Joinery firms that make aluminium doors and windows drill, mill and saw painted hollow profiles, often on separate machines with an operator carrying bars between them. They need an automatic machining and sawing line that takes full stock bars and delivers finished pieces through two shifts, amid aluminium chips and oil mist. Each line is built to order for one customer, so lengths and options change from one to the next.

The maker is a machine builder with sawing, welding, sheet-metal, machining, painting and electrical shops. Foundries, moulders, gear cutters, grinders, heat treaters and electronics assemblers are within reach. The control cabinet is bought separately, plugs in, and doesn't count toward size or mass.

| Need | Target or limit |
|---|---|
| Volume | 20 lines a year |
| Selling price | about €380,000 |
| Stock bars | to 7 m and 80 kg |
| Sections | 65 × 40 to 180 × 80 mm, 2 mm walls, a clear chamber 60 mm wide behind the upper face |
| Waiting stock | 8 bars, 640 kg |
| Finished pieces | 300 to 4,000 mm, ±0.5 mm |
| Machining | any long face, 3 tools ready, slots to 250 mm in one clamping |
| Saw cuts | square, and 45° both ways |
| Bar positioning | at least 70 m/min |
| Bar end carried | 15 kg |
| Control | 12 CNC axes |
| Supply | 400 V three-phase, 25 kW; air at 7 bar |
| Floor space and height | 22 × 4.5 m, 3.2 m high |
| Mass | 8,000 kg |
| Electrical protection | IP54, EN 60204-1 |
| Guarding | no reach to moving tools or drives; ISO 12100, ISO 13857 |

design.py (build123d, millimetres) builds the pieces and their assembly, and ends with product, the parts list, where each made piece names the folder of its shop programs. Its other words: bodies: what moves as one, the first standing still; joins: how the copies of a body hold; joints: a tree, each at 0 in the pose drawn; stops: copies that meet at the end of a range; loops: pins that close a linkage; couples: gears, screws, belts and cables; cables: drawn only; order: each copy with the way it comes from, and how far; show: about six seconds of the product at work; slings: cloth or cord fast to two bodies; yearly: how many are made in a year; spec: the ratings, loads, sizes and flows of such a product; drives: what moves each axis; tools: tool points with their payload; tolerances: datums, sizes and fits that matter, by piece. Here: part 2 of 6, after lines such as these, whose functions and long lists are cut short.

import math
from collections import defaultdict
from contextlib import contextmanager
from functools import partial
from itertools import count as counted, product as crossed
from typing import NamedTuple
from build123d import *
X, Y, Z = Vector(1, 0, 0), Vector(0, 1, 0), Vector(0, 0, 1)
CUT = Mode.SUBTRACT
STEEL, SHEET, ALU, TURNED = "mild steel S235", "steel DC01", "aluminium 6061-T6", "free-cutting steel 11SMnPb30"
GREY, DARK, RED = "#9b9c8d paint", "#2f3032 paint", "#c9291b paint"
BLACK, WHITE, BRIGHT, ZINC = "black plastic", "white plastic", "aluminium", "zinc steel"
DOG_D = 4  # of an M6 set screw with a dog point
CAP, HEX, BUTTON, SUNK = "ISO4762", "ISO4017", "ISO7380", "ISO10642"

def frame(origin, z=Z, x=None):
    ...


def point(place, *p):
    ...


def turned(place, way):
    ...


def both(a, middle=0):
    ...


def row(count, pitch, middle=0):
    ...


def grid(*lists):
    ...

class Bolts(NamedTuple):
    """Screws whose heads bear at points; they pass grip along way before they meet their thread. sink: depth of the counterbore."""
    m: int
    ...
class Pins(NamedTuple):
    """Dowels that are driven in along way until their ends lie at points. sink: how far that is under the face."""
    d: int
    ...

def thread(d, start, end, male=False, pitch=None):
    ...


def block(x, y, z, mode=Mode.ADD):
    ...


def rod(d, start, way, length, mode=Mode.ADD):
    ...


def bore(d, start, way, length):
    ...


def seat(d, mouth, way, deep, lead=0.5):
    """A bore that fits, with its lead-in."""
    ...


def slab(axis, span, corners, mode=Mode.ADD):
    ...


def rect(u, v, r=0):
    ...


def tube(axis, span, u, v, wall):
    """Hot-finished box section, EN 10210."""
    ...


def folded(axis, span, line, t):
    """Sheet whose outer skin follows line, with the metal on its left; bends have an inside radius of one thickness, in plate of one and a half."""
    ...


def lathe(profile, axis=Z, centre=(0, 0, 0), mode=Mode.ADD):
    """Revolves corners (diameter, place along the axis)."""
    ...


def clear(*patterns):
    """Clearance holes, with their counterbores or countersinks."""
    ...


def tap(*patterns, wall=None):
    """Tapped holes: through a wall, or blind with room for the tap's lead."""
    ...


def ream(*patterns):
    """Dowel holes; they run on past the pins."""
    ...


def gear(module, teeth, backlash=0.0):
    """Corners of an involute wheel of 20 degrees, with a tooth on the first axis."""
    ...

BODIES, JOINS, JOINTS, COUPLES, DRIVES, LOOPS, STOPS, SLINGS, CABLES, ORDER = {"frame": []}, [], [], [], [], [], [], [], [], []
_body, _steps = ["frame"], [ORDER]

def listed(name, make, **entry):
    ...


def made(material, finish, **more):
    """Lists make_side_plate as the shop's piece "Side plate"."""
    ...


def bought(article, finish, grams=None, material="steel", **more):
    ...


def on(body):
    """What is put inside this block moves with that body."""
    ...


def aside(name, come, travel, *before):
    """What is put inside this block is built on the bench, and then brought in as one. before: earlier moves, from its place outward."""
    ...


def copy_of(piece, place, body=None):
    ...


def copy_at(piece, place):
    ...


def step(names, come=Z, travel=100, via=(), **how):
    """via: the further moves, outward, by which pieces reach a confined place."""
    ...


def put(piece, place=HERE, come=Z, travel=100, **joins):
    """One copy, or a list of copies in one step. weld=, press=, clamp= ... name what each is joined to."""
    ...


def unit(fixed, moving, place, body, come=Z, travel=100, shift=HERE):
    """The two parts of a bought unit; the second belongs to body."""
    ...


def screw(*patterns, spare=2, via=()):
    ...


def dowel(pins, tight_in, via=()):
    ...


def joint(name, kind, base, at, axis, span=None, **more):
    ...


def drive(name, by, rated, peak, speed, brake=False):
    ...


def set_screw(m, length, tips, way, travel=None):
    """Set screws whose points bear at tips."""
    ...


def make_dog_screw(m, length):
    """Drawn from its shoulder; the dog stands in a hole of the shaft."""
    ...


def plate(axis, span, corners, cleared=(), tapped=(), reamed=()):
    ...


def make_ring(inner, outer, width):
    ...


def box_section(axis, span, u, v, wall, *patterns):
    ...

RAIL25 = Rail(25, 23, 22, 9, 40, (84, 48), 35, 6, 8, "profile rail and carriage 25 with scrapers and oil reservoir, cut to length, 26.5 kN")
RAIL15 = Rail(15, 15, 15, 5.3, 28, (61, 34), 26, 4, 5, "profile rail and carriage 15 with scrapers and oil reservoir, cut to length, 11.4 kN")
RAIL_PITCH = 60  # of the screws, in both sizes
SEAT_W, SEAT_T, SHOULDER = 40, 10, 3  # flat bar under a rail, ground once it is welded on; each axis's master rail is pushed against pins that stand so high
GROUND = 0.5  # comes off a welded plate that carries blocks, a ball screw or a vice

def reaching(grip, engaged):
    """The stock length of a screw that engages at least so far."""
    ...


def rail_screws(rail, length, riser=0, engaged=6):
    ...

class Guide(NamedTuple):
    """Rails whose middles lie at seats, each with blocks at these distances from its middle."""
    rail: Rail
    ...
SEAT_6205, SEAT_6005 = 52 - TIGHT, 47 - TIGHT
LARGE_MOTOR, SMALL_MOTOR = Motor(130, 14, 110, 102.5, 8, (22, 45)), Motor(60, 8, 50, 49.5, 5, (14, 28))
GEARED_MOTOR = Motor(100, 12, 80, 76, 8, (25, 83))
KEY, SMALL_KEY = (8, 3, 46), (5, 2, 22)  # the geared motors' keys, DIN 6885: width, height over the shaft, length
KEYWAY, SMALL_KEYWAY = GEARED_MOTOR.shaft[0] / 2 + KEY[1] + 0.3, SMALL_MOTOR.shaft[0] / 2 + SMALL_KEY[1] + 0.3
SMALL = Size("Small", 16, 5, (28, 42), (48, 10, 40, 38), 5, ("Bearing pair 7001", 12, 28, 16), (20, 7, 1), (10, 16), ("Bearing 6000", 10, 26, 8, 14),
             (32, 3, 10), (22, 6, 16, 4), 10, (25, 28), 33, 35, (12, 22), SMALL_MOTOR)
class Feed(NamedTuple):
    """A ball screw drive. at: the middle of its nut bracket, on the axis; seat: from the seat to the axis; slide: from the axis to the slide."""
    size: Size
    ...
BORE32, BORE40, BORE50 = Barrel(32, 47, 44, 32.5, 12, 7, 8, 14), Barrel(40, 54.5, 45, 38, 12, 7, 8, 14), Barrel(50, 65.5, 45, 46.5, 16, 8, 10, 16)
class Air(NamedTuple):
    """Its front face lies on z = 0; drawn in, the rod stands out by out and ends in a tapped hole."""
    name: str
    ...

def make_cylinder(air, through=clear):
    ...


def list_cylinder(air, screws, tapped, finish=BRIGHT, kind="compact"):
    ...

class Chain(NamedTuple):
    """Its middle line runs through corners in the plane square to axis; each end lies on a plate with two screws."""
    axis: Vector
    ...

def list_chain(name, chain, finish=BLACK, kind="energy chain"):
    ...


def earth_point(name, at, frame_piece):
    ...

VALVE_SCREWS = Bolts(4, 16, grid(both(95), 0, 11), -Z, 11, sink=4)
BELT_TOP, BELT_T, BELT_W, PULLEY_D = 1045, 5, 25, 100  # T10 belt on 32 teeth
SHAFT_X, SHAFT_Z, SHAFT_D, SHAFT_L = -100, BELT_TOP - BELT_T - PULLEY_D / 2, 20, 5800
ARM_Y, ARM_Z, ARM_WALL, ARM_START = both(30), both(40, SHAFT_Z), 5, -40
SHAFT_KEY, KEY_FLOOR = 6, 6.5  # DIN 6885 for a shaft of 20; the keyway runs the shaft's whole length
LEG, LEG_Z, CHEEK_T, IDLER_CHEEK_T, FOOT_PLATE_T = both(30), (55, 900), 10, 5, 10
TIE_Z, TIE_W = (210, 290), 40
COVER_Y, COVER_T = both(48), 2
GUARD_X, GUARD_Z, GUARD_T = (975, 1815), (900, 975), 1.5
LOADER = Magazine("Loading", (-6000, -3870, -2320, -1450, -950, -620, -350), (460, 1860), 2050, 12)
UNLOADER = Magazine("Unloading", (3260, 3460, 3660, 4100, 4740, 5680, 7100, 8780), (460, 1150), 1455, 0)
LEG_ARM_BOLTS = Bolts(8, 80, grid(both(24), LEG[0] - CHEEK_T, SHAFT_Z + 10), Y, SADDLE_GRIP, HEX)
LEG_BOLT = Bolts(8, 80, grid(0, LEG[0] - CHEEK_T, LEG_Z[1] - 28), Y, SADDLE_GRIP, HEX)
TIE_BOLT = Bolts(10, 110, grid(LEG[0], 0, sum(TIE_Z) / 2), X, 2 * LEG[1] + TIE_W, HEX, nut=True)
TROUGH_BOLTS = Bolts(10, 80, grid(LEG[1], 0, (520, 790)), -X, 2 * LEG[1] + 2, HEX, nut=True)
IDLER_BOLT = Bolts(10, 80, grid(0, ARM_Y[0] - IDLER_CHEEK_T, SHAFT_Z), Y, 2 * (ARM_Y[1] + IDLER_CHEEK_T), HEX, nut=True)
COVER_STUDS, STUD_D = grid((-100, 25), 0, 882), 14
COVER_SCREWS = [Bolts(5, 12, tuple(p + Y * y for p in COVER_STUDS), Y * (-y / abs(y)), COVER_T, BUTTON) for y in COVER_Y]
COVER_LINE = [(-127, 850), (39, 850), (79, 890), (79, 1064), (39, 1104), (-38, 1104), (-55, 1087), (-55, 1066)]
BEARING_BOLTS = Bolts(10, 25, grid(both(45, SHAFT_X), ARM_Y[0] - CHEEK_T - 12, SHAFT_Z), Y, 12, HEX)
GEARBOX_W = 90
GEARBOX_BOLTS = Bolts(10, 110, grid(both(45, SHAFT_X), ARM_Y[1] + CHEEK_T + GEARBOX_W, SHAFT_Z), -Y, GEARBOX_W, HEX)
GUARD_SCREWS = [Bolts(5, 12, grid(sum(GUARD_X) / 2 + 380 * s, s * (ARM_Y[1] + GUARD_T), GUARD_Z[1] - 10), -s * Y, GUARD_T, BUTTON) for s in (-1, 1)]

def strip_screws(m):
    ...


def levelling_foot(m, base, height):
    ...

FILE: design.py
@made(STEEL, GREY)
def make_drive_cheek():
    with BuildPart() as part:
        slab(Y, (ARM_Y[0] - CHEEK_T, ARM_Y[0]), rect((SHAFT_X - 62, ARM_START + 70), both(32, SHAFT_Z), 8))
        bore(SHAFT_D + 8, (SHAFT_X, ARM_Y[0], SHAFT_Z), -Y, CHEEK_T)
        tap(BEARING_BOLTS, wall=CHEEK_T)
    return part.part


@made(STEEL, GREY)
def make_idler_cheek():
    with BuildPart() as part:
        slab(Y, (ARM_Y[0] - IDLER_CHEEK_T, ARM_Y[0]), rect((-122, 48), (864, SHAFT_Z + 24), 10))
        slab(Y, (ARM_Y[0] - IDLER_CHEEK_T, ARM_Y[0]), rect(both(16), both(5.5, SHAFT_Z), 5.5), CUT)  # the belt is tensioned in this slot
        bore(STUD_D + 0.4, COVER_STUDS, -Y, COVER_Y[1])
    return part.part


@made(STEEL, GREY)
def make_cover_stud():
    with BuildPart() as part:
        rod(STUD_D, (0, COVER_Y[0] + COVER_T, 0), Y, 2 * (COVER_Y[1] - COVER_T))
        tap(*[b._replace(points=(Vector(0, b.points[0].Y, 0),)) for b in COVER_SCREWS])
    return part.part


@made(SHEET, GREY)
def make_cover_band():
    with BuildPart() as part:
        folded(Y, both(COVER_Y[1] - COVER_T), COVER_LINE, COVER_T)
    return part.part


@made(SHEET, GREY)
def make_cover_side():
    with BuildPart() as part:
        slab(Y, (COVER_Y[0], COVER_Y[0] + COVER_T), [COVER_LINE[0], *[(*p, 2 * COVER_T) for p in COVER_LINE[1:-1]], (-55, 1016, 2), (-127, 1016, 2)])
        clear(COVER_SCREWS[0])
    return part.part


@made("galvanised steel DX51D", ZINC)
def make_belt_guard():
    y = ARM_Y[1] + GUARD_T
    with BuildPart() as part:
        folded(X, GUARD_X, [(-y, GUARD_Z[1]), (-y, GUARD_Z[0]), (y, GUARD_Z[0]), (y, GUARD_Z[1])], GUARD_T)
        clear(*GUARD_SCREWS)
    return part.part


STOP_STATION = frame((COVER_LINE[2][0] + 40, 0, 965), (1, 0, 1), Y)
STATION_SCREWS = Bolts(4, 12, grid(both(26), 0, 6), -Z, 6)


@made(STEEL, GREY)
def make_stop_button_bracket():
    x = COVER_LINE[2][0]
    with BuildPart() as part:
        folded(Y, both(36), [(x + 70, 935), (x + 4, 1001), (x + 4, 1045)], 4)
        tap(STATION_SCREWS.at(STOP_STATION), wall=4)
    return part.part


@bought("emergency stop station, two positive-opening contacts", "#d8402a plastic", 180, "PC")
def make_stop_button_station():
    with BuildPart() as part:
        slab(Z, (0, 52), rect(both(34), (-28, 40), 6))
        lathe([(0, 52), (28, 52), (28, 68), (40, 68), (40, 78, 4), (0, 82)], Z, (0, 6, 0))
        clear(STATION_SCREWS._replace(sink=46))
    return part.part


FLANGE_UNIT, IDLER = "oval flange bearing unit UCFL204", "flanged idler pulley 100 x 32 on sealed ball bearings"
# 700 kg of bars take 100 N m; in a jam the clutch slips at 2.2 kN in one belt, half of what parts its weld, and 70 MPa in the shaft.
SLIP_TORQUE = 110
WORM_MOTOR = f"worm gear motor 0.75 kW 400 V, 60:1, hollow shaft 20 with encoder, 180 N m, built-in slip clutch set to {SLIP_TORQUE} N m"


@bought(FLANGE_UNIT, DARK, 330, "cast iron")
def make_shaft_bearing_housing():
    y = ARM_Y[0] - CHEEK_T
    with BuildPart() as part:
        slab(Y, (y - 12, y), [(SHAFT_X - 80, SHAFT_Z, 13), (SHAFT_X, SHAFT_Z - 33, 28), (SHAFT_X + 80, SHAFT_Z, 13), (SHAFT_X, SHAFT_Z + 33, 28)])
        rod(58, (SHAFT_X, y, SHAFT_Z), -Y, 25)
        bore(30.2, (SHAFT_X, y, SHAFT_Z), -Y, 25)
        clear(BEARING_BOLTS)
    return part.part


INSERT_LOCK, PULLEY_LOCK, HUB_LOCK = ARM_Y[0] - CHEEK_T - 30, 20, ARM_Y[1] + CHEEK_T + GEARBOX_W + 11
KEY_TOP = SHAFT_Z + KEY_FLOOR + SHAFT_KEY


def locking_hole(y):
    """The tapped hole of a hub's set screw, which bears on the key."""
    return [thread(6, (SHAFT_X, y, SHAFT_Z + 22), (SHAFT_X, y, KEY_TOP + 0.3))]


def hub_keyway(y):
    block(both(SHAFT_KEY / 2 + 0.02, SHAFT_X), both(200), (SHAFT_Z, KEY_TOP + 0.3), CUT)
    bore(6, (SHAFT_X, y, SHAFT_Z), Z, 30)


@bought("square-ended parallel key DIN6885 B 6 x 6 x 50, steel C45", "bright steel", 14)
def make_pulley_key():
    with BuildPart() as part:
        block(both(SHAFT_KEY / 2, SHAFT_X), (-50, 0), (KEY_TOP - SHAFT_KEY, KEY_TOP))
    return part.part


@bought(FLANGE_UNIT, "bright steel", 120, threads=[thread(6, (SHAFT_X - 15, INSERT_LOCK, SHAFT_Z), (SHAFT_X - SHAFT_D / 2, INSERT_LOCK, SHAFT_Z))])
def make_shaft_bearing_insert():
    with BuildPart() as part:
        lathe(rect((SHAFT_D, 30), (2, 35)), -Y, (SHAFT_X, ARM_Y[0] - CHEEK_T, SHAFT_Z))
        bore(6, (SHAFT_X, INSERT_LOCK, SHAFT_Z), -X, 20)
    return part.part


def pulley(hole, x):
    side = BELT_W / 2 + 0.2
    rim = [(PULLEY_D + 6, -16), (PULLEY_D + 6, -side), (PULLEY_D, -side), (PULLEY_D, side), (PULLEY_D + 6, side), (PULLEY_D + 6, 16)]
    lathe([(hole, -25), (44, -25), (44, -16), *rim, (44, 16), (44, 25), (hole, 25)], Y, (x, 0, SHAFT_Z))


@bought("timing pulley T10, 32 teeth, 25 mm belt, bore 20 with keyway", BRIGHT, 720, "aluminium", threads=locking_hole(PULLEY_LOCK))
def make_drive_pulley():
    with BuildPart() as part:
        pulley(SHAFT_D, SHAFT_X)
        hub_keyway(PULLEY_LOCK)
    return part.part


@bought(IDLER, BRIGHT, 640, "aluminium")
def make_idler_pulley():
    with BuildPart() as part:
        pulley(22.1, 0)
    return part.part


@bought(IDLER, "bright steel", 140)
def make_idler_sleeve():
    with BuildPart() as part:
        lathe(rect((10.5, 22), ARM_Y), Y, (0, 0, SHAFT_Z))
    return part.part


@bought(f"keyed shafting {SHAFT_D} h9, C45, keyway {SHAFT_KEY}, {SHAFT_L} long, ends chamfered", "bright steel", 13400)
def make_magazine_shaft():
    a, b = both(SHAFT_L / 2)
    with BuildPart() as part:
        lathe([(0, a), (SHAFT_D - 2, a), (SHAFT_D, a + 2), (SHAFT_D, b - 2), (SHAFT_D - 2, b), (0, b)], Y)
        block(both(SHAFT_KEY / 2 + 0.02), both(SHAFT_L / 2), (KEY_FLOOR, SHAFT_D), CUT)
    return part.part


@bought(WORM_MOTOR, DARK, 12500, "aluminium")
def make_magazine_motor():
    y = ARM_Y[1] + CHEEK_T
    with BuildPart() as part:
        slab(Y, (y, y + GEARBOX_W), rect(both(60, SHAFT_X), (SHAFT_Z - 70, SHAFT_Z + 45), 12))
        block(both(45, SHAFT_X + 45), (y + 5, y + 80), (SHAFT_Z - 110, SHAFT_Z - 60))
        lathe([(0, 110), (120, 110), (120, 125), (140, 135), (140, 330), (120, 345), (0, 345)], -Z, (SHAFT_X + 45, y + 42, SHAFT_Z))
        block((SHAFT_X + 110, SHAFT_X + 155), (y + 2, y + 82), (SHAFT_Z - 240, SHAFT_Z - 150))  # terminal box
        bore(36.2, (SHAFT_X, y, SHAFT_Z), Y, GEARBOX_W)
        clear(GEARBOX_BOLTS)
    return part.part


@bought(WORM_MOTOR, "bright steel", 900, threads=locking_hole(HUB_LOCK))
def make_magazine_motor_hub():
    with BuildPart() as part:
        lathe([(SHAFT_D, 2), (36, 2), (36, GEARBOX_W + 2), (44, GEARBOX_W + 2), (44, GEARBOX_W + 20), (SHAFT_D, GEARBOX_W + 20)], Y, (SHAFT_X, ARM_Y[1] + CHEEK_T, SHAFT_Z))
        hub_keyway(HUB_LOCK)
    return part.part


def build_magazine(m, extras=lambda k, at, arm, cheek: None):
    """extras welds further pieces to arm k. Returns the copies that other pieces are joined to."""
    tag, far = m.name.lower(), Pos(Y=2 * ARM_Y[1] + CHEEK_T)
    shaft_body, middle = f"{tag} shaft", (m.arms[0] + m.arms[-1]) / 2
    places, tail = [Pos(Y=y) for y in m.arms], Pos(X=m.idler)
    stands = [p * Pos(X=x) for p in places for x in m.legs]
    got = defaultdict(list)
    for k, at in enumerate(stands):
        with aside(f"{tag} leg {k + 1}", Z, 100):
            got["leg"].append(put("Trough leg" if (m, k) == (LOADER, 0) else "Leg", at))
            if (m, k) == (LOADER, 3):
                put("Lifting lug", at, -X, 20, weld=got["leg"][-1])
            put("Leg foot plate", at, -Z, weld=got["leg"][-1])
            if k == m.earthed:
                earth_point(tag, at * frame((0, math.copysign(LEG[1], -middle), 130), Y * math.copysign(1, -middle)), got["leg"][-1])
            got["foot"].append(put("Leg foot", at, -Z))
    got["tie"].append(put(f"{m.name} tie", Pos(X=m.legs[0]), X))
    got["tie"].append(put(f"{m.name} tie", Pos(X=m.legs[1] - 2 * LEG[1] - TIE_W), -X))
    screw(TIE_BOLT.at(*[p * Pos(X=TIE_W) * Rot(Z=180) for p in stands[::2]], *[p * Rot(Z=180) for p in stands[1::2]]))
    for k, at in enumerate(places):
        with aside(f"{tag} arm {k + 1}", Z, 200):
            arm = put(f"{m.name} arm", at)
            put("Drive cheek", at, -Y, 20, weld=arm)
            extras(k, at, arm, put("Drive cheek", at * far, Y, 20, weld=arm))
            cheeks = [put("Idler cheek", p * tail, way, 20, weld=arm) for p, way in ((at, -Y), (at * Pos(Y=2 * ARM_Y[1] + IDLER_CHEEK_T), Y))]
            put("Cover stud", [at * tail * Pos(p) for p in COVER_STUDS], Y, weld=cheeks)
            got["arm"].append(arm)
    put("Leg cheek", stands, -Y, 20)
    put("Tapped leg cheek", stands, Y, 20)
    screw(LEG_ARM_BOLTS.at(*stands), LEG_BOLT.at(*stands), via=(Z * 300, Y * 150) * (m is UNLOADER))
    put(f"{m.name} belt guide", places)
    screw(strip_screws(m).at(*places))
    with on(shaft_body):
        pulleys = put("Drive pulley", places)
    for at in places:
        unit("Shaft bearing housing", "Shaft bearing insert", at, shaft_body, -Y, 40)
    screw(BEARING_BOLTS.at(*places))
    motor = unit("Magazine motor", "Magazine motor hub", places[3], shaft_body, Y, 110)
    screw(GEARBOX_BOLTS.at(places[3]))
    with on(shaft_body):
        put("Magazine shaft", Pos(SHAFT_X, m.arms[0] + INSERT_LOCK - 8 + SHAFT_L / 2, SHAFT_Z), Y * math.copysign(1, middle), SHAFT_L + 50)
        for k, at in enumerate(places):  # each key is laid in the keyway beside its hub and slid in
            step([copy_of("Pulley key", at * Pos(Y=25))], path=[[0, 200 if k == 3 else 80, 0], [0, 0, 300]])
        step([copy_of("Pulley key", places[3] * Pos(Y=HUB_LOCK + 9))], path=[[0, 80, 0], [0, 0, 300]])
        set_screw(6, 8, grid(SHAFT_X, (*[y + PULLEY_LOCK for y in m.arms], m.arms[3] + HUB_LOCK), KEY_TOP), -Z)
        set_screw(6, 8, grid(SHAFT_X - SHAFT_D / 2, tuple(y + INSERT_LOCK for y in m.arms), SHAFT_Z), X)
    joint(shaft_body, "hinge", "frame", (SHAFT_X, middle, SHAFT_Z), Y)
    drive(shaft_body, motor, SLIP_TORQUE, SLIP_TORQUE, 140)
    for k, at in enumerate(places):
        name = f"{tag} idler {k + 1}"
        idler = unit("Idler sleeve", "Idler pulley", at * tail, name, X, 130)[1]
        joint(name, "hinge", "frame", point(at * tail, 0, 0, SHAFT_Z), Y)
        got["belt"].append(copy_of(f"{m.name} belt", at))
        COUPLES.append({"follows": name, "drive": shaft_body, "between": [idler, pulleys[k]], "belt": got["belt"][-1]})
    screw(IDLER_BOLT.at(*[p * tail for p in places]))
    step(got["belt"], in_place="wound")
    for k, at in enumerate(places):
        with aside(f"{tag} cover {k + 1}", X, 250):
            band = put("Cover band", at * tail)
            if at is places[-1]:
                put("Stop button bracket", at * tail, X, 20, weld=band)
            put("Cover side", at * tail, -Y, 20, weld=band)
            put("Cover side", at * tail * Pos(Y=2 * COVER_Y[1] - COVER_T), Y, 20, weld=band)
    screw(*[b.at(*[p * tail for p in places]) for b in COVER_SCREWS])
    station = places[-1] * tail * STOP_STATION
    put("Stop button station", station, turned(station, Z), 30)
    screw(STATION_SCREWS.at(station))
    if m is LOADER:
        put("Belt guard", places, -Z, 58)
        screw(*[b.at(*places) for b in GUARD_SCREWS])
    return got


# ================================================================ feeder beam and stands
FEED_Z = 1080  # the plane on which a bar is fed; its fixed side lies on x = 0
BEAM_X, BEAM_Z, BEAM_L, BEAM_END = (-396, -176), (847, 1067), 58 * RAIL_PITCH, -50
BEAM_PLACES = [Pos(Y=BEAM_END - (k + 0.5) * BEAM_L) for k in range(3)]
STANDS = (-10180, -8040, -5900, -3770, -1640, -200)
STAND_Y, STAND_X, SOLE_X, SOLE_Z, STAND_PLATE_T = both(60), (-340, -180), (-480, 400), (55, 205), 12
STAND_FEET = grid((-420, 340), 0, 0)
BEAM_PAD_T = 15
STAND_TOP = BEAM_Z[0] - STAND_PLATE_T - BEAM_PAD_T
STAND_BOLTS = Bolts(12, 25, grid(both(60, sum(STAND_X) / 2), both(90), STAND_TOP), Z, STAND_PLATE_T, HEX)
SPLICE_T, SPLICES = 12, [p * Pos(Y=-BEAM_L / 2) for p in BEAM_PLACES[:-1]]  # a plate under each joint of the beam
SPLICE_BOLTS = Bolts(12, 25, grid(both(50, sum(BEAM_X) / 2), both(45), BEAM_Z[0] - SPLICE_T), Z, SPLICE_T, HEX)
SPLICE_PINS = Pins(10, 35, grid(both(20, sum(BEAM_X) / 2), both(55), BEAM_Z[0] - SPLICE_T), Z)
# A plate ties the last stand to the central base, so that the rack keeps its distance from the saw
LINK_X, LINK_Y, LINK_Z = both(45, sum(STAND_X) / 2), (STANDS[-1] + STAND_Y[1], 190), (220, 232)
LINK_BOLTS = Bolts(12, 25, grid(both(22, sum(LINK_X) / 2), LINK_Y[1] - 30, LINK_Z[1]), -Z, LINK_Z[1] - LINK_Z[0], HEX)
RUN_L = (STANDS[-1] - STANDS[0] + 2 * STAND_Y[1]) / 2  # ties and tray come in two lengths
RUN_PLACES = [Pos(Y=STANDS[0] + STAND_Y[0] + k * RUN_L) for k in range(2)]
TRAY_X, TRAY_Z, LOW_TIE_X = (-520, -400), (420, 520), (15, 65)
TROUGH_X, TROUGH_Z, TROUGH_L = (270, 430), (470, 860), 1900
TROUGH_PLACES = [Pos(Y=LOADER.arms[0] + LEG[0] + k * TROUGH_L) for k in range(3)]

VALVE_PAD_T = 6
TROUGH_VALVES = TROUGH_PLACES[0] * frame((TROUGH_X[1] - 2 - VALVE_PAD_T, 240, 720), -X, Y)

CARRIAGE_Y, FEED_SPAN = -4400, (-5660, 4000)
CARRIAGE = Pos(Y=CARRIAGE_Y)
FEED_RAILS, RAIL_Z = (-335, -215), BEAM_Z[1] + SEAT_T
FEED_GUIDE = Guide(RAIL25, BEAM_L, grid(FEED_RAILS, 0, RAIL_Z), Y, Z, both(155))
FEED_RAIL_LENGTHS = (3960, 3960, 2520)  # the second rail takes them the other way round: no two joints of rails, rack and beam lie side by side
TOOTH_PITCH = 20 / 3  # module 2 at a helix of 19.53 degrees
RACK, RACK_L, PINION_D, PINION_Y = 24, round(306 * TOOTH_PITCH), 30 * TOOTH_PITCH / math.pi, -130
RACK_PITCH, PITCH_X = 2 * RAIL_PITCH, BEAM_X[0] + 2
RACK_PLACES = [Pos(Y=y) for y in row(5, RACK_L, BEAM_PLACES[1].position.Y)]
FEED_PINS = Pins(5, 12, grid((BEAM_X[0] + RACK + 2.5, FEED_RAILS[0] - RAIL25.width / 2 - 2.5), row(6, BEAM_L / 6), RAIL_Z + SHOULDER), -Z)
DECK_T = 20 - GROUND  # the deck is ground on both sides
DECK_X, DECK_Y, DECK_Z = (-575, -170), both(200), (RAIL_Z + RAIL25.top, RAIL_Z + RAIL25.top + DECK_T)
DECK_SCREWS = FEED_GUIDE.bolts(DECK_T, 6.5)
BUFFER_X, BUFFER_L, BUFFER_STOP_T = sum(FEED_RAILS) / 2, 90, 15
BUFFER_D, BUFFER_BODY, BUFFER_FLANGE, BUFFER_FLANGE_T = 33, (-83, 25), 44, 12  # a shock absorber, whose flange bears on the face of its stop
BUFFER_SCREWS = Bolts(6, 25, grid(both(16), both(16), BUFFER_FLANGE_T), -Z, BUFFER_FLANGE_T)
FEED_STOPS = [frame((BUFFER_X, CARRIAGE_Y + end + y, sum(DECK_Z) / 2), Y * -math.copysign(1, y), X) for end, y in zip(FEED_SPAN, both(DECK_Y[1] + BUFFER_L))]
HANGER_SPAN = (150, 230)  # the chain's moving end lies so far before the carriage's middle that the loop lasts the whole stroke
FEED_CHAIN = Chain(X, sum(TRAY_X) / 2, [(-5000, TRAY_Z[1] + 22), (-7170, TRAY_Z[1] + 22, 150), (-7170, TRAY_Z[1] + 322, 150), (CARRIAGE_Y + HANGER_SPAN[1] - 5, TRAY_Z[1] + 322)], 100, 44, 75, (1, 1))
list_chain("Feeder chain", FEED_CHAIN)


def rack_screws(length):
    return Bolts(6, 25, grid(BEAM_X[0] + 14, row(length // RACK_PITCH, RACK_PITCH), RAIL_Z + 17), -Z, 17, sink=7)


@made("structural steel S355", GREY)
def make_beam_section():
    joints = [Pos(Y=y) for y in both(BEAM_L / 2)]
    ends = SPLICE_BOLTS.at(*joints)
    with BuildPart() as part:
        tube(Y, both(BEAM_L / 2), BEAM_X, BEAM_Z, 12.5)
        tap(ends._replace(points=tuple(p for p in ends.points if abs(p.Y) < BEAM_L / 2)), wall=12.5)
        ream(SPLICE_PINS.at(*joints))
    return part.part


@made(STEEL, GREY)
def make_splice_plate():
    return plate(Z, (BEAM_Z[0] - SPLICE_T, BEAM_Z[0]), rect(both(80, sum(BEAM_X) / 2), both(75), 8), [SPLICE_BOLTS], reamed=[SPLICE_PINS])


@made(STEEL, GREY)
def make_base_link():
    return plate(Z, LINK_Z, rect(LINK_X, LINK_Y, 3), [LINK_BOLTS])


@made(STEEL, "bright steel")
def make_front_feeder_seat():
    return plate(Z, (BEAM_Z[1], RAIL_Z), rect(both(SEAT_W / 2, FEED_RAILS[1]), both(BEAM_L / 2)), tapped=[FEED_GUIDE._replace(seats=FEED_GUIDE.seats[1:]).screws()])


@made(STEEL, "bright steel")
def make_rear_feeder_seat():
    """Rack and master rail lie against two rows of pins, which are reamed in one set-up."""
    return plate(Z, (BEAM_Z[1], RAIL_Z), rect((BEAM_X[0], BEAM_X[0] + 80), both(BEAM_L / 2)),
                 tapped=[FEED_GUIDE._replace(seats=FEED_GUIDE.seats[:1]).screws(), rack_screws(BEAM_L)], reamed=[FEED_PINS])


RACK_SET = f"helical rack and pinion set, module 2, pinion of 30 teeth, racks {RACK_L} long with 306 teeth and ends for butting, hardened and ground"


@bought(RACK_SET, "blackened steel", 8300)
def make_rack():
    with BuildPart() as part:  # rack and pinion are drawn at their pitch lines, without teeth
        block((PITCH_X, BEAM_X[0] + RACK), both(RACK_L / 2), (RAIL_Z, RAIL_Z + RACK))
        clear(rack_screws(RACK_L))
    return part.part


def keyed_hub(z):
    """Bore, keyway and set screw of a wheel on a geared motor's shaft."""
    d = GEARED_MOTOR.shaft[0]
    bore(d, (0, 0, 0), Z, 100)
    block((0, KEYWAY), both(KEY[0] / 2), (0, 100), CUT)
    bore(6, (0, 0, z), Y, 40)


FEED_MOTOR = frame((PITCH_X - PINION_D / 2, PINION_Y, DECK_Z[1]), -Z, -X)
PINION_LOCK = 29


@bought(RACK_SET, "blackened steel", 560, threads=[thread(6, (0, 22, PINION_LOCK), (0, 12.5, PINION_LOCK))])
def make_feeder_pinion():
    with BuildPart() as part:
        lathe([(0, 22), (44, 22), (44, 36), (PINION_D - 0.4, 36), (PINION_D - 0.4, 59), (0, 59)])
        keyed_hub(PINION_LOCK)
    return part.part


@made(STEEL, GREY)
def make_stand_column():
    return box_section(Z, (SOLE_Z[1], STAND_TOP), STAND_X, STAND_Y, 8)


@made(STEEL, GREY)
def make_stand_sole():
    with BuildPart() as part:
        tube(X, SOLE_X, STAND_Y, SOLE_Z, 8)
        bore(22, STAND_FEET, Z, SOLE_Z[0] + 8)
    return part.part


@made(STEEL, GREY)
def make_sole_cap():
    return plate(X, (0, 3), rect(STAND_Y, SOLE_Z, 12))


@made(STEEL, GREY)
def make_foot_pad():
    with BuildPart() as part:
        slab(Z, (SOLE_Z[0] - 20, SOLE_Z[0]), rect(both(40), both(40), 8))
        bore(20, (0, 0, 0), Z, SOLE_Z[0])
    return part.part


@bought("levelling foot M20 x 70, base 110, 2500 kg", "blackened steel", 620, threads=[thread(20, (0, 0, 26), (0, 0, 96), True)])
def make_machine_foot():
    return levelling_foot(20, 110, 96)


STAND_PLATE = rect(both(84, sum(STAND_X) / 2), both(115), 8)


@made(STEEL, GREY)
def make_stand_plate():
    return plate(Z, (STAND_TOP, STAND_TOP + STAND_PLATE_T), STAND_PLATE, [STAND_BOLTS])


@made(STEEL, GREY)
def make_beam_pad():
    return plate(Z, (BEAM_Z[0] - BEAM_PAD_T, BEAM_Z[0]), STAND_PLATE, tapped=[STAND_BOLTS])


@made(STEEL, GREY)
def make_tray_spacer():
    return box_section(X, (TRAY_X[1], STAND_X[0]), both(30), both(30, sum(TRAY_Z) / 2), 3)


@made(STEEL, GREY)
def make_tie_post():
    return box_section(Z, (SOLE_Z[1], SOLE_Z[1] + 120), (LOW_TIE_X[0] - 60, LOW_TIE_X[0]), both(30), 3)


@made(STEEL, GREY)
def make_anchor_chain_tray():
    with BuildPart() as part:
        tube(Y, (0, RUN_L), TRAY_X, TRAY_Z, 6)
        tap(FEED_CHAIN.screws(0).at(RUN_PLACES[1].inverse()), wall=6)
    return part.part


@made(STEEL, GREY)
def make_rear_tie():
    return box_section(Y, (0, RUN_L), (STAND_X[0] - 40, STAND_X[0]), (SOLE_Z[1], SOLE_Z[1] + 80), 5)


@made(STEEL, GREY)
def make_low_tie():
    return box_section(Y, (0, RUN_L), LOW_TIE_X, (SOLE_Z[1], SOLE_Z[1] + 50), 5)


@made(STEEL, GREY)
def make_trough_bracket():
    return plate(Y, (STAND_Y[0] + 14, STAND_Y[0] + 20), [(350, SOLE_Z[1]), (SOLE_X[1] - 5, SOLE_Z[1]), (SOLE_X[1] - 5, TROUGH_Z[0]), (TROUGH_X[0], TROUGH_Z[0]), (TROUGH_X[0], 400)])


@made(SHEET, GREY)
def make_cable_trough():
    with BuildPart() as part:
        folded(Y, (0, TROUGH_L), [(TROUGH_X[0], TROUGH_Z[0] + 90), (TROUGH_X[0], TROUGH_Z[0]), (TROUGH_X[1], TROUGH_Z[0]), (TROUGH_X[1], TROUGH_Z[1] - 20)], 2)
        clear(TROUGH_BOLTS.at(Pos(LOADER.legs[0], LEG[1])))
    return part.part


@made(STEEL, GREY)
def make_valve_pad():
    return plate(Z, (-VALVE_PAD_T, 0), rect(both(110), both(40), 5), tapped=[VALVE_SCREWS])


@made(STEEL, GREY)
def make_buffer_stop():
    with BuildPart() as part:
        y = sum(DECK_Z) / 2 - BEAM_Z[1]
        slab(Z, (-BUFFER_STOP_T, 0), rect(both(30), both(y)))
        bore(BUFFER_D + 0.5, (0, 0, 0), -Z, BUFFER_STOP_T)
        tap(BUFFER_SCREWS, wall=BUFFER_STOP_T)
    return part.part


@bought("self-compensating shock absorber 33 x 50 stroke, 310 J, with square flange and its own end stop", "blackened steel", 700)
def make_feeder_buffer():
    (back, front), button = BUFFER_BODY, BUFFER_L - 12
    with BuildPart() as part:  # its rod is drawn out, as one piece with the body
        lathe([(0, back), (BUFFER_D, back), (BUFFER_D, front), (9.5, front), (9.5, button), (25, button), (25, BUFFER_L, 3), (0, BUFFER_L)])
        slab(Z, (0, BUFFER_FLANGE_T), rect(both(BUFFER_FLANGE / 2), both(BUFFER_FLANGE / 2), 3))
        clear(BUFFER_SCREWS)
    return part.part


# ================================================================ lifting rollers and guide pins
ROLLERS, OUT_ROLLERS = (-6290, -5390, -4480, -3585, -2550, -1820, -780), (3360, 3560, 3860, 4420, 5210, 6400, 7940)
TWINS, TWIN_Y = OUT_ROLLERS[:2], both(30)  # two rollers on one fork between the first belts carry pieces from 300 long
ROLLER_D, ROLLER_X, AXLE_D, FORK_T = 50, (-20, 170), 16, 4
ROLLER_Z = FEED_Z - ROLLER_D / 2
FORK_X, FORK_Z = (ROLLER_X[0] - 1 - FORK_T, ROLLER_X[1] + 1 + FORK_T), ROLLER_Z - 55
LIFTER = Air("Lifter", BORE32, 80, 70)
CLAMP_AIR = Air("Clamp", BORE32, 125, LIFTER.out)  # the top clamp's pad comes down from 135 to 10 above the table
LIFTER_AT = Pos(36, 0, FORK_Z - LIFTER.out - LIFTER.stroke)  # the cylinder's face, under the guide block
GUIDE_BLOCK, GUIDE_RODS, GUIDE_ROD_D = (both(55), both(24), (0, 50)), both(38), 12
LIFTERS = f"air cylinder 32 x {LIFTER.stroke} (top clamp: 32 x {CLAMP_AIR.stroke}) with guide head, two rods {GUIDE_ROD_D}, yoke and two position sensors"
GUIDE_BLOCK_SCREWS = Bolts(6, 60, grid(both(22), GUIDE_BLOCK[1][0], 25), Y, 48)
FORK_SCREWS = Bolts(6, 16, grid(GUIDE_RODS, 0, LIFTER.out + LIFTER.stroke + FORK_T), -Z, FORK_T)
AXLE_SCREWS = [Bolts(6, 16, grid(x, 0, ROLLER_Z), way, FORK_T) for x, way in zip(FORK_X, (X, -X))]
BRACKET_FOOT, FOOT_T = rect((-28, 44), (866, 956), 4), 10
FOOT_BOLTS = Bolts(8, 16, grid(BEAM_X[1] + FOOT_T + 8, -6, (888, 934)), -X, 8, HEX)
PIN_ARMS, PIN_D, PIN_TOP = (0, 1, 2, 3, 5), 34, 1207  # ram, upright and lift motor pass over the pins
PIN_AT = Vector(-PIN_D / 2 - 0.5, ARM_Y[1] + CHEEK_T + 20, SHAFT_Z + 30)
PIN_SCREW = Bolts(10, 35, (PIN_AT - Z * 12,), Z, 12)
# Two fixed rollers behind the beam carry the feeder chain's upper run once it has passed its anchor
CHAIN_ROLLERS, CHAIN_ROLLER_TOP = (-4900, -2500), FEED_CHAIN.corners[-1][1] - FEED_CHAIN.height / 2 - 2
CHAIN_ROLLER_AT = Pos(FEED_CHAIN.middle + sum(ROLLER_X) / 2, 0, CHAIN_ROLLER_TOP - FEED_Z) * Rot(Z=180)
CHAIN_FORK_SCREWS = FORK_SCREWS.at(CHAIN_ROLLER_AT * LIFTER_AT)


@made(STEEL, GREY)
def make_roller_bracket():
    x, z, root = LIFTER_AT.position.X, LIFTER_AT.position.Z, FOOT_BOLTS.points[0].X
    corners = [(root, z - 5), (x + 50, z - 5, 5), (x + 50, z + 55, 5), (x - 96, z + 55), (root, z + 100)]
    return plate(Y, (GUIDE_BLOCK[1][1], GUIDE_BLOCK[1][1] + 12), corners, tapped=[GUIDE_BLOCK_SCREWS.at(LIFTER_AT)])


@made(STEEL, GREY)
def make_bracket_flange():
    return plate(X, (BEAM_X[1] + FOOT_T, FOOT_BOLTS.points[0].X), BRACKET_FOOT, [FOOT_BOLTS])


@made(STEEL, GREY)
def make_bracket_pad():
    return plate(X, (BEAM_X[1], BEAM_X[1] + FOOT_T), BRACKET_FOOT, tapped=[FOOT_BOLTS])


@bought(LIFTERS, "black anodised", 640, "aluminium")
def make_lifter_head():
    with BuildPart() as part:
        block(*GUIDE_BLOCK)
        bore(GUIDE_ROD_D + 0.1, grid((*GUIDE_RODS, 0), 0, 0), Z, 50)
        clear(GUIDE_BLOCK_SCREWS)
    return part.part


def yoke_screws(air):
    return FORK_SCREWS.at(Pos(Z=air.stroke - LIFTER.stroke))


def make_lifter_rods(air):
    """Drawn right out."""
    top = air.out + air.stroke
    with BuildPart() as part:
        lathe([(0, -25), (31.9, -25), (31.9, -15), (GUIDE_ROD_D, -15), (GUIDE_ROD_D, top), (0, top)])
        rod(GUIDE_ROD_D, grid(GUIDE_RODS, 0, -5), Z, top + 5)
        slab(Z, (top - 6, top), rect(both(48), both(10), 4))
        tap(yoke_screws(air), wall=14)
    return part.part


def list_lifter(air):
    listed(f"{air.name} cylinder", partial(make_cylinder, air), bought=LIFTERS, material="aluminium", finish=BRIGHT, grams=3 * air.length)
    listed(f"{air.name} rods", partial(make_lifter_rods, air), bought=LIFTERS, material="steel", finish="chrome", grams=round(300 + 2.7 * air.stroke), threads=yoke_screws(air).threads(14))


list_lifter(LIFTER)


def roller_fork(ys, half):
    with BuildPart() as part:
        folded(Y, both(half), [(FORK_X[0], ROLLER_Z + 14), (FORK_X[0], FORK_Z), (FORK_X[1], FORK_Z), (FORK_X[1], ROLLER_Z + 14)], FORK_T)
        clear(*[b.at(Pos(Y=y)) for b in AXLE_SCREWS for y in ys], FORK_SCREWS.at(LIFTER_AT))
    return part.part


@made(STEEL, GREY)
def make_roller_fork():
    return roller_fork([0], 25)


@made(STEEL, GREY)
def make_twin_roller_fork():
    return roller_fork(TWIN_Y, 48)


@made(TURNED, ZINC)
def make_roller_axle():
    with BuildPart() as part:
        a, b = FORK_X[0] + FORK_T, FORK_X[1] - FORK_T
        lathe([(0, a), (AXLE_D - 2.2, a), (AXLE_D - 0.2, a + 1), (AXLE_D - 0.2, b - 1), (AXLE_D - 2.2, b), (0, b)], X, (0, 0, ROLLER_Z))
        tap(*AXLE_SCREWS)
    return part.part


@made("acetal (POM)", WHITE)
def make_roller():
    a, b = ROLLER_X
    with BuildPart() as part:
        lathe([(AXLE_D, a), (ROLLER_D - 4, a), (ROLLER_D, a + 2), (ROLLER_D, b - 2), (ROLLER_D - 4, b), (AXLE_D, b)], X, (0, 0, ROLLER_Z))
    return part.part


listed("Outfeed roller", make_roller, folder="roller", material="acetal (POM)", finish="#d9c22e plastic")


@made(STEEL, GREY)
def make_chain_roller_bracket():
    x, z = sum(BEAM_X) / 2, point(CHAIN_ROLLER_AT, 0, 0, FORK_Z).Z
    with BuildPart() as part:
        folded(Y, both(30), [(x, BEAM_Z[0]), (x, z), (FEED_CHAIN.middle - 20, z)], 8)
        tap(CHAIN_FORK_SCREWS, wall=8)
    return part.part


@made(STEEL, GREY)
def make_pin_shelf():
    return plate(Z, (PIN_AT.Z - 12, PIN_AT.Z), rect(both(20, PIN_AT.X), (ARM_Y[1] + CHEEK_T, PIN_AT.Y + 22), 4), [PIN_SCREW])


@made(TURNED, "blackened steel")
def make_guide_pin():
    with BuildPart() as part:
        lathe([(0, PIN_AT.Z), (PIN_D, PIN_AT.Z), (PIN_D, PIN_TOP - 3), (PIN_D - 6, PIN_TOP), (0, PIN_TOP)], Z, (PIN_AT.X, PIN_AT.Y, 0))
        tap(PIN_SCREW)
    return part.part


def guided_lifter(air, body, at, pose):
    """at: the cylinder's face, under the guide head; pose: how far the rods are out as drawn."""
    pair = copy_of(f"{air.name} cylinder", at), copy_of(f"{air.name} rods", at * Pos(Z=pose - air.stroke), body)
    step([*pair, copy_of("Lifter head", at)], turned(at, -Y), 70)
    screw(GUIDE_BLOCK_SCREWS.at(at))
    air.moves(body, at, pose, pair)


def fit_roller(body, place, roller, come=Z, via=()):
    with aside(body, come, 60):
        put("Roller axle", place)
        with on(body):
            put(roller, place, X, 200)
    screw(*[b.at(place) for b in AXLE_SCREWS], via=via)
    joint(body, "hinge", _body[-1], point(place, sum(ROLLER_X) / 2, 0, ROLLER_Z), X)


def chain_roller(name, y):
    at = Pos(Y=y)
    put("Roller fork", at * CHAIN_ROLLER_AT, Y, 80)
    screw(CHAIN_FORK_SCREWS.at(at))
    fit_roller(name, at * CHAIN_ROLLER_AT, "Roller", Y, (Y * 60, -X * 250))


def lifting_roller(name, y, roller):
    at, lift = Pos(Y=y), f"{name} lift"
    with aside(f"{name} bracket", Z, 200):
        put("Bracket flange", at, -X, 20, weld=put("Roller bracket", at))
        guided_lifter(LIFTER, lift, at * LIFTER_AT, LIFTER.stroke)
    screw(FOOT_BOLTS.at(at))
    with on(lift):
        put("Twin roller fork" if y in TWINS else "Roller fork", at, Z, 30)
        screw(FORK_SCREWS.at(at * LIFTER_AT))
        for body, off in zip((name, f"{name} twin"), TWIN_Y if y in TWINS else [0]):
            fit_roller(body, Pos(Y=y + off), roller)

def build_feeder_frame():
    columns, soles, spacers, brackets = [], [], [], []
    for k, y in enumerate(STANDS):
        at = Pos(Y=y)
        with aside(f"stand {k + 1}", -Y, 400):
            soles.append(put("Stand sole", at))
            put("Sole cap", at * Pos(X=SOLE_X[1]), X, 20, weld=soles[-1])
            columns.append(put("Stand column", at, weld=soles[-1]))
            put("Stand plate", at, weld=columns[-1])
            spacers.append(put("Tray spacer", at, -X, weld=columns[-1]))
            put("Tie post", at, weld=soles[-1])
            if y == STANDS[-1]:
                put("Base link", come=Y, weld=columns[-1])
            if y > LOADER.arms[0] and y < LOADER.arms[-1]:
                brackets.append(put("Trough bracket", at, weld=soles[-1]))
            put("Foot pad", [at * Pos(p) for p in STAND_FEET], -Z, weld=soles[-1])
            put("Machine foot", [at * Pos(p) for p in STAND_FEET], -Z)
    for at, under in zip(RUN_PLACES, (slice(0, 3), slice(3, 6))):
        put("Rear tie", at, -X, 300, weld=soles[under])
        put("Low tie", at, weld=soles[under])
        put("Anchor chain tray", at, -X, weld=spacers[under])
    troughs = [put("Cable trough", at, weld=bracket) for at, bracket in zip(TROUGH_PLACES, brackets)]
    put("Valve pad", TROUGH_VALVES, -X, 20, weld=troughs[0])
    earth_point("feeder", frame((120, STANDS[-1] + STAND_Y[1], 130), Y), soles[-1])
    for k, at in enumerate(BEAM_PLACES):
        holds = lambda y: abs(y - at.position.Y) < BEAM_L / 2
        with aside(f"beam section {k + 1}", Z, 200):
            beam = put("Beam section", at)
            put("Front feeder seat", at, weld=beam)
            put("Rear feeder seat", at, weld=beam)
            put("Beam pad", [Pos(Y=y) for y in STANDS if holds(y)], -Z, weld=beam)
            if any(map(holds, ROLLERS)):
                put("Bracket pad", [Pos(Y=y) for y in ROLLERS if holds(y)], X, weld=beam)
            for y in filter(holds, CHAIN_ROLLERS):
                put("Chain roller bracket", Pos(Y=y), -Z, weld=beam)
            for stop in FEED_STOPS:
                if holds(stop.position.Y):
                    put("Buffer stop", stop, weld=beam)
    splices = put("Splice plate", SPLICES, -Z, 30)
    screw(STAND_BOLTS.at(*[Pos(Y=y) for y in STANDS]), SPLICE_BOLTS.at(*SPLICES))
    for at, splice in zip(SPLICES, splices):
        dowel(SPLICE_PINS.at(at), splice)
    screw(LINK_BOLTS)
    for at in BEAM_PLACES:
        dowel(FEED_PINS.at(at), copy_at("Rear feeder seat", at))
    for line, lengths in zip(FEED_GUIDE.seats, (FEED_RAIL_LENGTHS, FEED_RAIL_LENGTHS[::-1])):
        for k, length in enumerate(lengths):
            FEED_GUIDE._replace(length=length, seats=[line], blocks=()).fit("frame", Pos(Y=BEAM_END - sum(lengths[:k]) - length / 2))
    racks = [put("Rack", at, Z, 30) for at in RACK_PLACES]
    screw(rack_screws(RACK_L).at(*RACK_PLACES))
    for stop in FEED_STOPS:
        put("Feeder buffer", stop, turned(stop, Z), 90)
        screw(BUFFER_SCREWS.at(stop))
    return racks[2]


# ================================================================ carriage and gripper
# Drawn about the carriage's middle in y, with x and z as in the line.
RAM_Y, RISER, SMALL_RAIL, CROSS_SPAN, LIFT_SPAN = 90, 40, 380, (0, 200), (-30, 170)
CROSS_GUIDE = Guide(RAIL15, SMALL_RAIL, grid(-365, both(65, RAM_Y), DECK_Z[1]), X, Z, (-157, -47), RISER)
CROSS_FEED = Feed(SMALL, CROSS_SPAN, Vector(-458, RAM_Y, DECK_Z[1] + SMALL.centre), X, Z, Z)
RAM_FOOT_T = 12 - GROUND
RAM_FOOT_Z = (DECK_Z[1] + RISER + RAIL15.top, DECK_Z[1] + RISER + RAIL15.top + RAM_FOOT_T)
RAM_X, RAM_Z = (-435, -145), (RAM_FOOT_Z[1], RAM_FOOT_Z[1] + 100)
UPRIGHT_X, UPRIGHT_Z = (RAM_X[1], RAM_X[1] + 15 - GROUND), (1215, 1650)
LIFT_GUIDE = Guide(RAIL15, SMALL_RAIL, grid(UPRIGHT_X[1], both(45, RAM_Y), 1440), Z, X, (-127, -17), RISER)
LIFT_FEED = Feed(SMALL, LIFT_SPAN, Vector(UPRIGHT_X[1] + SMALL.centre, RAM_Y + 125, 1510), Z, X, X)
LIFT_X = (UPRIGHT_X[1] + RISER + RAIL15.top, UPRIGHT_X[1] + RISER + RAIL15.top + 15)
GRIP_X, GRIP_Z, GRIP_HALF, HEAD_Y = 36, FEED_Z + 69, 30, both(60, RAM_Y)  # clear of the guide pins
GRIP = Vector(GRIP_X, 0, GRIP_Z)
# Arm and payload twist the head's joint with 470 N m, the feed with 210 more: the screws hold 1060 by friction, and two dowels keep its place.
HEAD_Z, HEAD_ROWS = (1261, 1476), (1350, 1460)  # its flange on the lift plate
HEAD_SCREWS = Bolts(10, 35, grid(LIFT_X[1] + 20, both(45, RAM_Y), HEAD_ROWS), -X, 20)
HEAD_PINS = Pins(10, 35, grid(LIFT_X[1] + 20, RAM_Y, HEAD_ROWS), -X)
ARM_FLANGE_Y = (HEAD_Y[1], HEAD_Y[1] + 12)
ARM_SCREWS = Bolts(8, 30, grid(both(17, GRIP_X), ARM_FLANGE_Y[1], (GRIP_Z + 50, GRIP_Z + 130)), -Y, 12)
ROLL_PLATE_Y = (HEAD_Y[0] - 10, HEAD_Y[0])
ROLL_PLATE_SCREWS = Bolts(6, 20, grid(both(17, GRIP_X), ROLL_PLATE_Y[0], GRIP_Z + 50), Y, 10)
ROLL_MODULE, ROLL_TEETH, ROLL_TUBE = 1.5, (40, 44), (25, 18, 28)  # journals, their bore, outside
ROLL_MOTOR = frame((GRIP_X + ROLL_MODULE * sum(ROLL_TEETH) / 2, HEAD_Y[0], GRIP_Z), -Y, X)
ROLL_GEAR = frame((GRIP_X, HEAD_Y[0], GRIP_Z), -Y, X)  # both wheels are drawn along the motor's shaft, from its face
ROLL_BORE, ROLL_COLLAR, ROLL_SPIGOT, SPACER_D = 22, 8, 15, 31
ROLL_FACE, ROLL_BACKLASH, GEAR_END, GEAR_DOG, JAW_DOG = (12, 22), 0.15, 44, 29, 10
# The cylinder pulls 3170 N and the jaw bites with 1580; from a wall of 2, a pull of JAW_SPARE shuts it. Its sharp teeth hold about 900 N,
# and 300 N by oily friction alone: the feeder's ramps, also in a stop, are 2.5 m/s2, which is 275 N on the heaviest bar.
JAW_AIR, JAW_SPARE, JAW_FLANGE_T = Air("Jaw", BORE50, 6, BORE50.out, stages=3, reserve=1), 0.8, 10
JAW_POSE = JAW_SPARE + JAW_AIR.reserve  # the reserve takes up the stretch of the pull rod, which is screwed home in the piston
TONGUE_Z, BAR_WALL = (-20, -11), 2  # with the lift down, the tongue stands 19 to 28 above the rollers
JAW_AIR_AT = frame((GRIP_X, HEAD_Y[0] - GEAR_END - JAW_FLANGE_T, GRIP_Z), Y, X)
JAW_AIR_SCREWS = Bolts(6, reaching(JAW_AIR.length, 6), JAW_AIR.corners(-JAW_AIR.length), Z, JAW_AIR.length)
JAW_FLANGE_SCREWS = Bolts(5, 20, grid(both(20), 0, 0), Z, JAW_FLANGE_T, SUNK)
list_cylinder(JAW_AIR, JAW_AIR_SCREWS, False, WHITE)
NOSE_Y, NOSE_GAP, TIP_T, JAW_PIVOT, JAW_PIN_D, JAW_W, JAW_FLOOR, BAR_STOP = 1956, 2, 20, (61, 18), 8, 16, -12, 84
NOSE = Pos(GRIP_X, NOSE_Y, GRIP_Z)
ARM_END = NOSE_Y - NOSE_GAP - TIP_T
ROLL_SHOULDERS = HEAD_Y[0] + 14, ARM_END + TIP_T - 12  # the front bearing stops on its shoulder; the rear one stands 2 off
PULL_ROD, PULL_LOCK = (JAW_AIR_AT.position.Y + JAW_AIR.out + JAW_POSE - BORE50.deep, NOSE_Y + 41), Vector(0, 36, 5)
CHAIN_HANGER_SCREWS = Bolts(6, 16, grid(DECK_X[0] + 42, both(12, HANGER_SPAN[0] + 24), DECK_Z[0] - 5), Z, 5)
CROSS_CHAIN = Chain(Y, -25, [(-490, DECK_Z[1] + 20), (-700, DECK_Z[1] + 20, 84), (-700, DECK_Z[1] + 190, 84), (-170, DECK_Z[1] + 190)], 60, 40, 40, (-1, 1))
LIFT_CHAIN = Chain(Y, -20, [(-215, 1440), (-215, 1760, 75), (LIFT_X[0], 1760, 75), (LIFT_X[0], 1490)], 50, 30, 32, (1, -1))
DECK_SLOT = Vector(-440, CROSS_CHAIN.middle)  # the leads come up through the deck here
LIFT_CHAIN_SCREWS = Bolts(5, 16, grid(LIFT_X[1] + 5, both(12, RAM_Y), 1507), -X, 5)
list_chain("Cross chain", CROSS_CHAIN)
list_chain("Lift chain", LIFT_CHAIN)
OILER_AT = frame((UPRIGHT_X[1] + 45, RAM_Y + 215, 1540))
OILER_SCREWS = Bolts(5, 16, grid(-39, both(14), 95), -X, 6)


@made(STEEL, GREY)
def make_carriage_deck():
    with BuildPart() as part:
        slab(Z, DECK_Z, rect(DECK_X, DECK_Y, 12))
        seat(GEARED_MOTOR.pilot, FEED_MOTOR.position, -Z, DECK_T)
        slab(Z, DECK_Z, rect(both(20, DECK_SLOT.X), both(30, DECK_SLOT.Y), 15), CUT)
        clear(DECK_SCREWS)
        tap(GEARED_MOTOR.screws().at(FEED_MOTOR), CROSS_GUIDE.screws(), *CROSS_FEED.screws(), CROSS_CHAIN.screws(0), CHAIN_HANGER_SCREWS, wall=DECK_T)
    return part.part


@made(STEEL, GREY)
def make_chain_hanger():
    x, z = DECK_X[0] + 10, FEED_CHAIN.corners[-1][1] + FEED_CHAIN.height / 2
    with BuildPart() as part:
        folded(Y, HANGER_SPAN, [(x + 48, DECK_Z[0]), (x, DECK_Z[0]), (x, z), (TRAY_X[1] - 8, z)], 5)
        clear(CHAIN_HANGER_SCREWS)
        tap(FEED_CHAIN.screws(-1).at(CARRIAGE.inverse()), wall=5)
    return part.part


@made(ALU, BRIGHT)
def make_rail_riser():
    return plate(Z, (-RISER, 0), rect(both(SMALL_RAIL / 2), both(12.5)), [rail_screws(RAIL15, SMALL_RAIL, RISER)])


@made(STEEL, GREY)
def make_ram_foot():
    return plate(Z, RAM_FOOT_Z, rect((-550, -290), both(88, RAM_Y), 8), [CROSS_GUIDE.bolts(RAM_FOOT_T), CROSS_FEED.bolts(RAM_FOOT_T)])


@made(STEEL, GREY)
def make_ram():
    return box_section(X, RAM_X, both(40, RAM_Y), RAM_Z, 4)


@made(STEEL, GREY)
def make_ram_gusset():
    with BuildPart() as part:
        slab(Y, both(4, RAM_Y - 26), [(RAM_X[0] + 15, RAM_Z[1]), (RAM_X[1], RAM_Z[1]), (RAM_X[1], UPRIGHT_Z[1] - 10), (-235, UPRIGHT_Z[1] - 10, 5), (-235, 1530)])
        bore(24, (-180, 0, 1560), Y, 100)
    return part.part


@made(STEEL, GREY)
def make_cross_chain_shelf():
    z = CROSS_CHAIN.corners[-1][1] - CROSS_CHAIN.height / 2
    return plate(Z, (z - 8, z), rect((-225, -160), (-58, RAM_Y - 40)), tapped=[CROSS_CHAIN.screws(-1)])


@made(STEEL, GREY)
def make_lift_chain_shelf():
    x = LIFT_CHAIN.corners[0][0] + LIFT_CHAIN.height / 2
    return plate(X, (x, x + 8), rect((-48, RAM_Y - 30), (1425, 1485)), tapped=[LIFT_CHAIN.screws(0)])


@made(STEEL, GREY)
def make_upright():
    y0, y1, z0, z1 = RAM_Y - 65, RAM_Y + 165, *UPRIGHT_Z
    top = LIFT_FEED.tail().position.Z + 22
    corners = [(y, z, 6) for y, z in ((y0, z0), (y1, z0), (y1, z1 - 45), (y1 + 80, z1 - 45), (y1 + 80, z1 + 5), (y1, top), (y1 - 80, top), (y1 - 80, z1 + 5), (y0, z1 + 5))]
    return plate(X, UPRIGHT_X, corners, tapped=[LIFT_GUIDE.screws(), *LIFT_FEED.screws(), OILER_SCREWS.at(OILER_AT)])


@bought("automatic oiler 24 V, 0.3 l, for rails and rack", "#c98d1c plastic", 450, "PC")
def make_oiler():
    with BuildPart() as part:
        lathe([(0, 0), (60, 0), (76, 8), (76, 80), (0, 80)])
        block((-45, -39), both(24), (60, 110))
        block((-40, 20), both(7), (78, 100))
        clear(OILER_SCREWS)
    return part.part


@made(ALU, BRIGHT)
def make_lift_plate():
    (a, b), low, (ear, top) = both(68, RAM_Y), 1277, both(25, LIFT_FEED.at.Z)
    corners = [(a, low, 6), (b, low, 6), (b, ear, 10), (RAM_Y + 152, ear, 6), (RAM_Y + 152, top, 6), (a, top, 6)]
    return plate(X, LIFT_X, corners, [LIFT_GUIDE.bolts(15, 7), LIFT_FEED.bolts(15, 5.5)], [HEAD_SCREWS, LIFT_CHAIN_SCREWS], [HEAD_PINS])


@made(STEEL, ZINC)
def make_lift_chain_tab():
    return plate(X, (LIFT_X[1], LIFT_X[1] + 5), rect((-48, RAM_Y + 24), (1487, 1527), 4), [LIFT_CHAIN_SCREWS], [LIFT_CHAIN.screws(-1)])


@made(ALU, BRIGHT)
def make_gripper_head():
    x0, (x1, x2), (z, top) = LIFT_X[1], both(GRIP_HALF, GRIP_X), HEAD_Z
    with BuildPart() as part:
        slab(Y, HEAD_Y, [(x1, GRIP_Z - GRIP_HALF), (x2, GRIP_Z - GRIP_HALF), (x2, z + 50), (x0 + 20, z + 50, 12), (x0 + 20, top), (x0, top), (x0, z), (x1, z, 12)])
        seat(SEAT_6005, GRIP + Y * HEAD_Y[0], Y, 12)
        bore(ROLL_TUBE[0] + 13, GRIP + Y * HEAD_Y[0], Y, 120)
        clear(HEAD_SCREWS)
        ream(HEAD_PINS)
        tap(ARM_SCREWS, ROLL_PLATE_SCREWS)
    return part.part


@made(STEEL, ZINC)
def make_roll_motor_plate():
    x0, x1, z = GRIP_X - GRIP_HALF, ROLL_MOTOR.position.X + 33, GRIP_Z - 33
    with BuildPart() as part:
        slab(Y, ROLL_PLATE_Y, [(x0, z, 4), (x1, z, 4), (x1, z + 66, 4), (x0 + 60, z + 66, 6), (x0 + 60, z + 95, 4), (x0, z + 95, 4)])
        bore(38, GRIP + Y * HEAD_Y[0], -Y, 10)
        bore(SMALL_MOTOR.pilot + 0.4, ROLL_MOTOR.position, -Y, 10)
        clear(ROLL_PLATE_SCREWS)
        tap(SMALL_MOTOR.screws().at(ROLL_MOTOR), wall=10)
    return part.part


def spur_wheel(teeth, hole, hub, end, lock, m):
    slab(Z, ROLL_FACE, gear(ROLL_MODULE, teeth, ROLL_BACKLASH))
    rod(hub, (0, 0, ROLL_FACE[1]), Z, end - ROLL_FACE[1])
    bore(hole, (0, 0, 0), Z, end)
    bore(m, (0, 0, lock), Y, hub)


@made("steel C45", "blackened steel")
def make_roll_gear():
    with BuildPart() as part:
        rod(SPACER_D, (0, 0, 0), Z, ROLL_FACE[0])  # bears on the rear bearing's inner ring
        spur_wheel(ROLL_TEETH[0], ROLL_TUBE[0], 54, GEAR_END, GEAR_DOG, 6)
        tap(JAW_FLANGE_SCREWS.at(ROLL_GEAR.inverse() * JAW_AIR_AT))
    return part.part


@made(STEEL, ZINC)
def make_jaw_cylinder_flange():
    """The tube's end bears on it."""
    with BuildPart() as part:
        slab(Z, (0, JAW_FLANGE_T), rect(both(32.5), both(32.5), 6))
        bore(17, (0, 0, 0), Z, JAW_FLANGE_T)
        clear(JAW_FLANGE_SCREWS)
        tap(JAW_AIR_SCREWS, wall=JAW_FLANGE_T)
    return part.part


listed("Jaw spacer", partial(make_ring, ROLL_TUBE[0] + 0.1, SPACER_D, NOSE_GAP), bought="ground spacer ring 25 x 31 x 2", material="steel", finish="bright steel", grams=4)
listed("Dog screw", partial(make_dog_screw, 6, 12), bought="set screw with dog point ISO 4028 M6 x 12", material="steel", finish="blackened steel", grams=2,
       threads=[thread(6, (0, 0, 9), (0, 0, 0), True)])


@made("steel C45", "blackened steel")
def make_roll_pinion():
    with BuildPart() as part:
        spur_wheel(ROLL_TEETH[1], SMALL_MOTOR.shaft[0], 32, 32, 26, 6)
        block((0, SMALL_KEYWAY), both(SMALL_KEY[0] / 2), ROLL_FACE[:1] + (32,), CUT)
    return part.part


@made(STEEL, "#cfcdc4 paint")
def make_arm_flange():
    with BuildPart() as part:
        slab(Y, ARM_FLANGE_Y, rect(both(GRIP_HALF, GRIP_X), (GRIP_Z - GRIP_HALF, GRIP_Z + 145), 5))
        bore(34, GRIP + Y * HEAD_Y[1], Y, 12)
        clear(ARM_SCREWS)
    return part.part


@made(STEEL, "#cfcdc4 paint")
def make_gripper_arm():
    return box_section(Y, (ARM_FLANGE_Y[1], ARM_END), both(GRIP_HALF, GRIP_X), both(GRIP_HALF, GRIP_Z), 3)


@made(STEEL, "#cfcdc4 paint")
def make_arm_rib():
    y, z = ARM_FLANGE_Y[1], GRIP_Z + GRIP_HALF
    return plate(X, both(3, GRIP_X), [(y, z), (y + 320, z), (y + 320, z + 15), (y + 220, z + 85, 20), (y, z + 85)])


@made(STEEL, "#cfcdc4 paint")
def make_arm_tip():
    with BuildPart() as part:
        slab(Y, (ARM_END, ARM_END + TIP_T), rect(both(GRIP_HALF, GRIP_X), both(GRIP_HALF, GRIP_Z), 6))
        seat(SEAT_6005, GRIP + Y * (ARM_END + TIP_T), -Y, 12)
        bore(38, GRIP + Y * ARM_END, Y, TIP_T)
    return part.part


@made("structural steel S355", "bright steel")
def make_roll_tube():
    with BuildPart() as part:
        lathe(rect((ROLL_BORE, ROLL_TUBE[2]), (ROLL_SHOULDERS[0] + ROLL_COLLAR, ROLL_SHOULDERS[1] - ROLL_COLLAR)), Y, GRIP)
    return part.part


def roll_journal(end, shoulder, dog):
    """An end of the roll tube: bearing seat, collar, and a spigot that is welded into the tube."""
    (d, hole, outside), way, spigot = ROLL_TUBE, math.copysign(1, shoulder - end), ROLL_BORE - 0.1
    seam, tip = shoulder + way * ROLL_COLLAR, shoulder + way * (ROLL_COLLAR + ROLL_SPIGOT)
    with BuildPart() as part:
        lathe([(hole, end), (d - 1, end), (d, end + way), (d, shoulder), (outside, shoulder), (outside, seam), (spigot, seam), (spigot, tip - way), (spigot - 1, tip), (hole, tip)], Y, GRIP)
        bore(DOG_D + 0.1, (GRIP_X, dog, GRIP_Z), Z, d)
    return part.part


@made("structural steel S355", "bright steel")
def make_rear_roll_journal():
    return roll_journal(HEAD_Y[0] - GEAR_END, ROLL_SHOULDERS[0], HEAD_Y[0] - GEAR_DOG)


@made("structural steel S355", "bright steel")
def make_front_roll_journal():
    return roll_journal(NOSE_Y + 20, ROLL_SHOULDERS[1], NOSE_Y + JAW_DOG)


@made("alloy steel 42CrMo4", "blackened steel")
def make_fixed_jaw():
    """Its tongue goes in under the profile's top wall."""
    tip, (low, high) = BAR_STOP + 22, TONGUE_Z
    with BuildPart() as part:
        slab(X, both(18), [(0, low), (tip - 5, low), (tip, low + 5), (tip, high), (BAR_STOP - 3, high), (BAR_STOP - 3, 28), (0, 28)])
        slab(Z, (JAW_FLOOR, 28), rect(both(JAW_W / 2), (24, BAR_STOP - 3), 4), CUT)
        block(both(JAW_W / 2), (BAR_STOP - 10, tip), (high, 28), CUT)
        seat(ROLL_TUBE[0], (0, 0, 0), Y, 20)
        bore(11, (0, 0, 0), Y, 30)
        bore(JAW_PIN_D, (-18, *JAW_PIVOT), X, 36)
        bore(6, (0, JAW_DOG, 0), Z, 28)
    return part.part
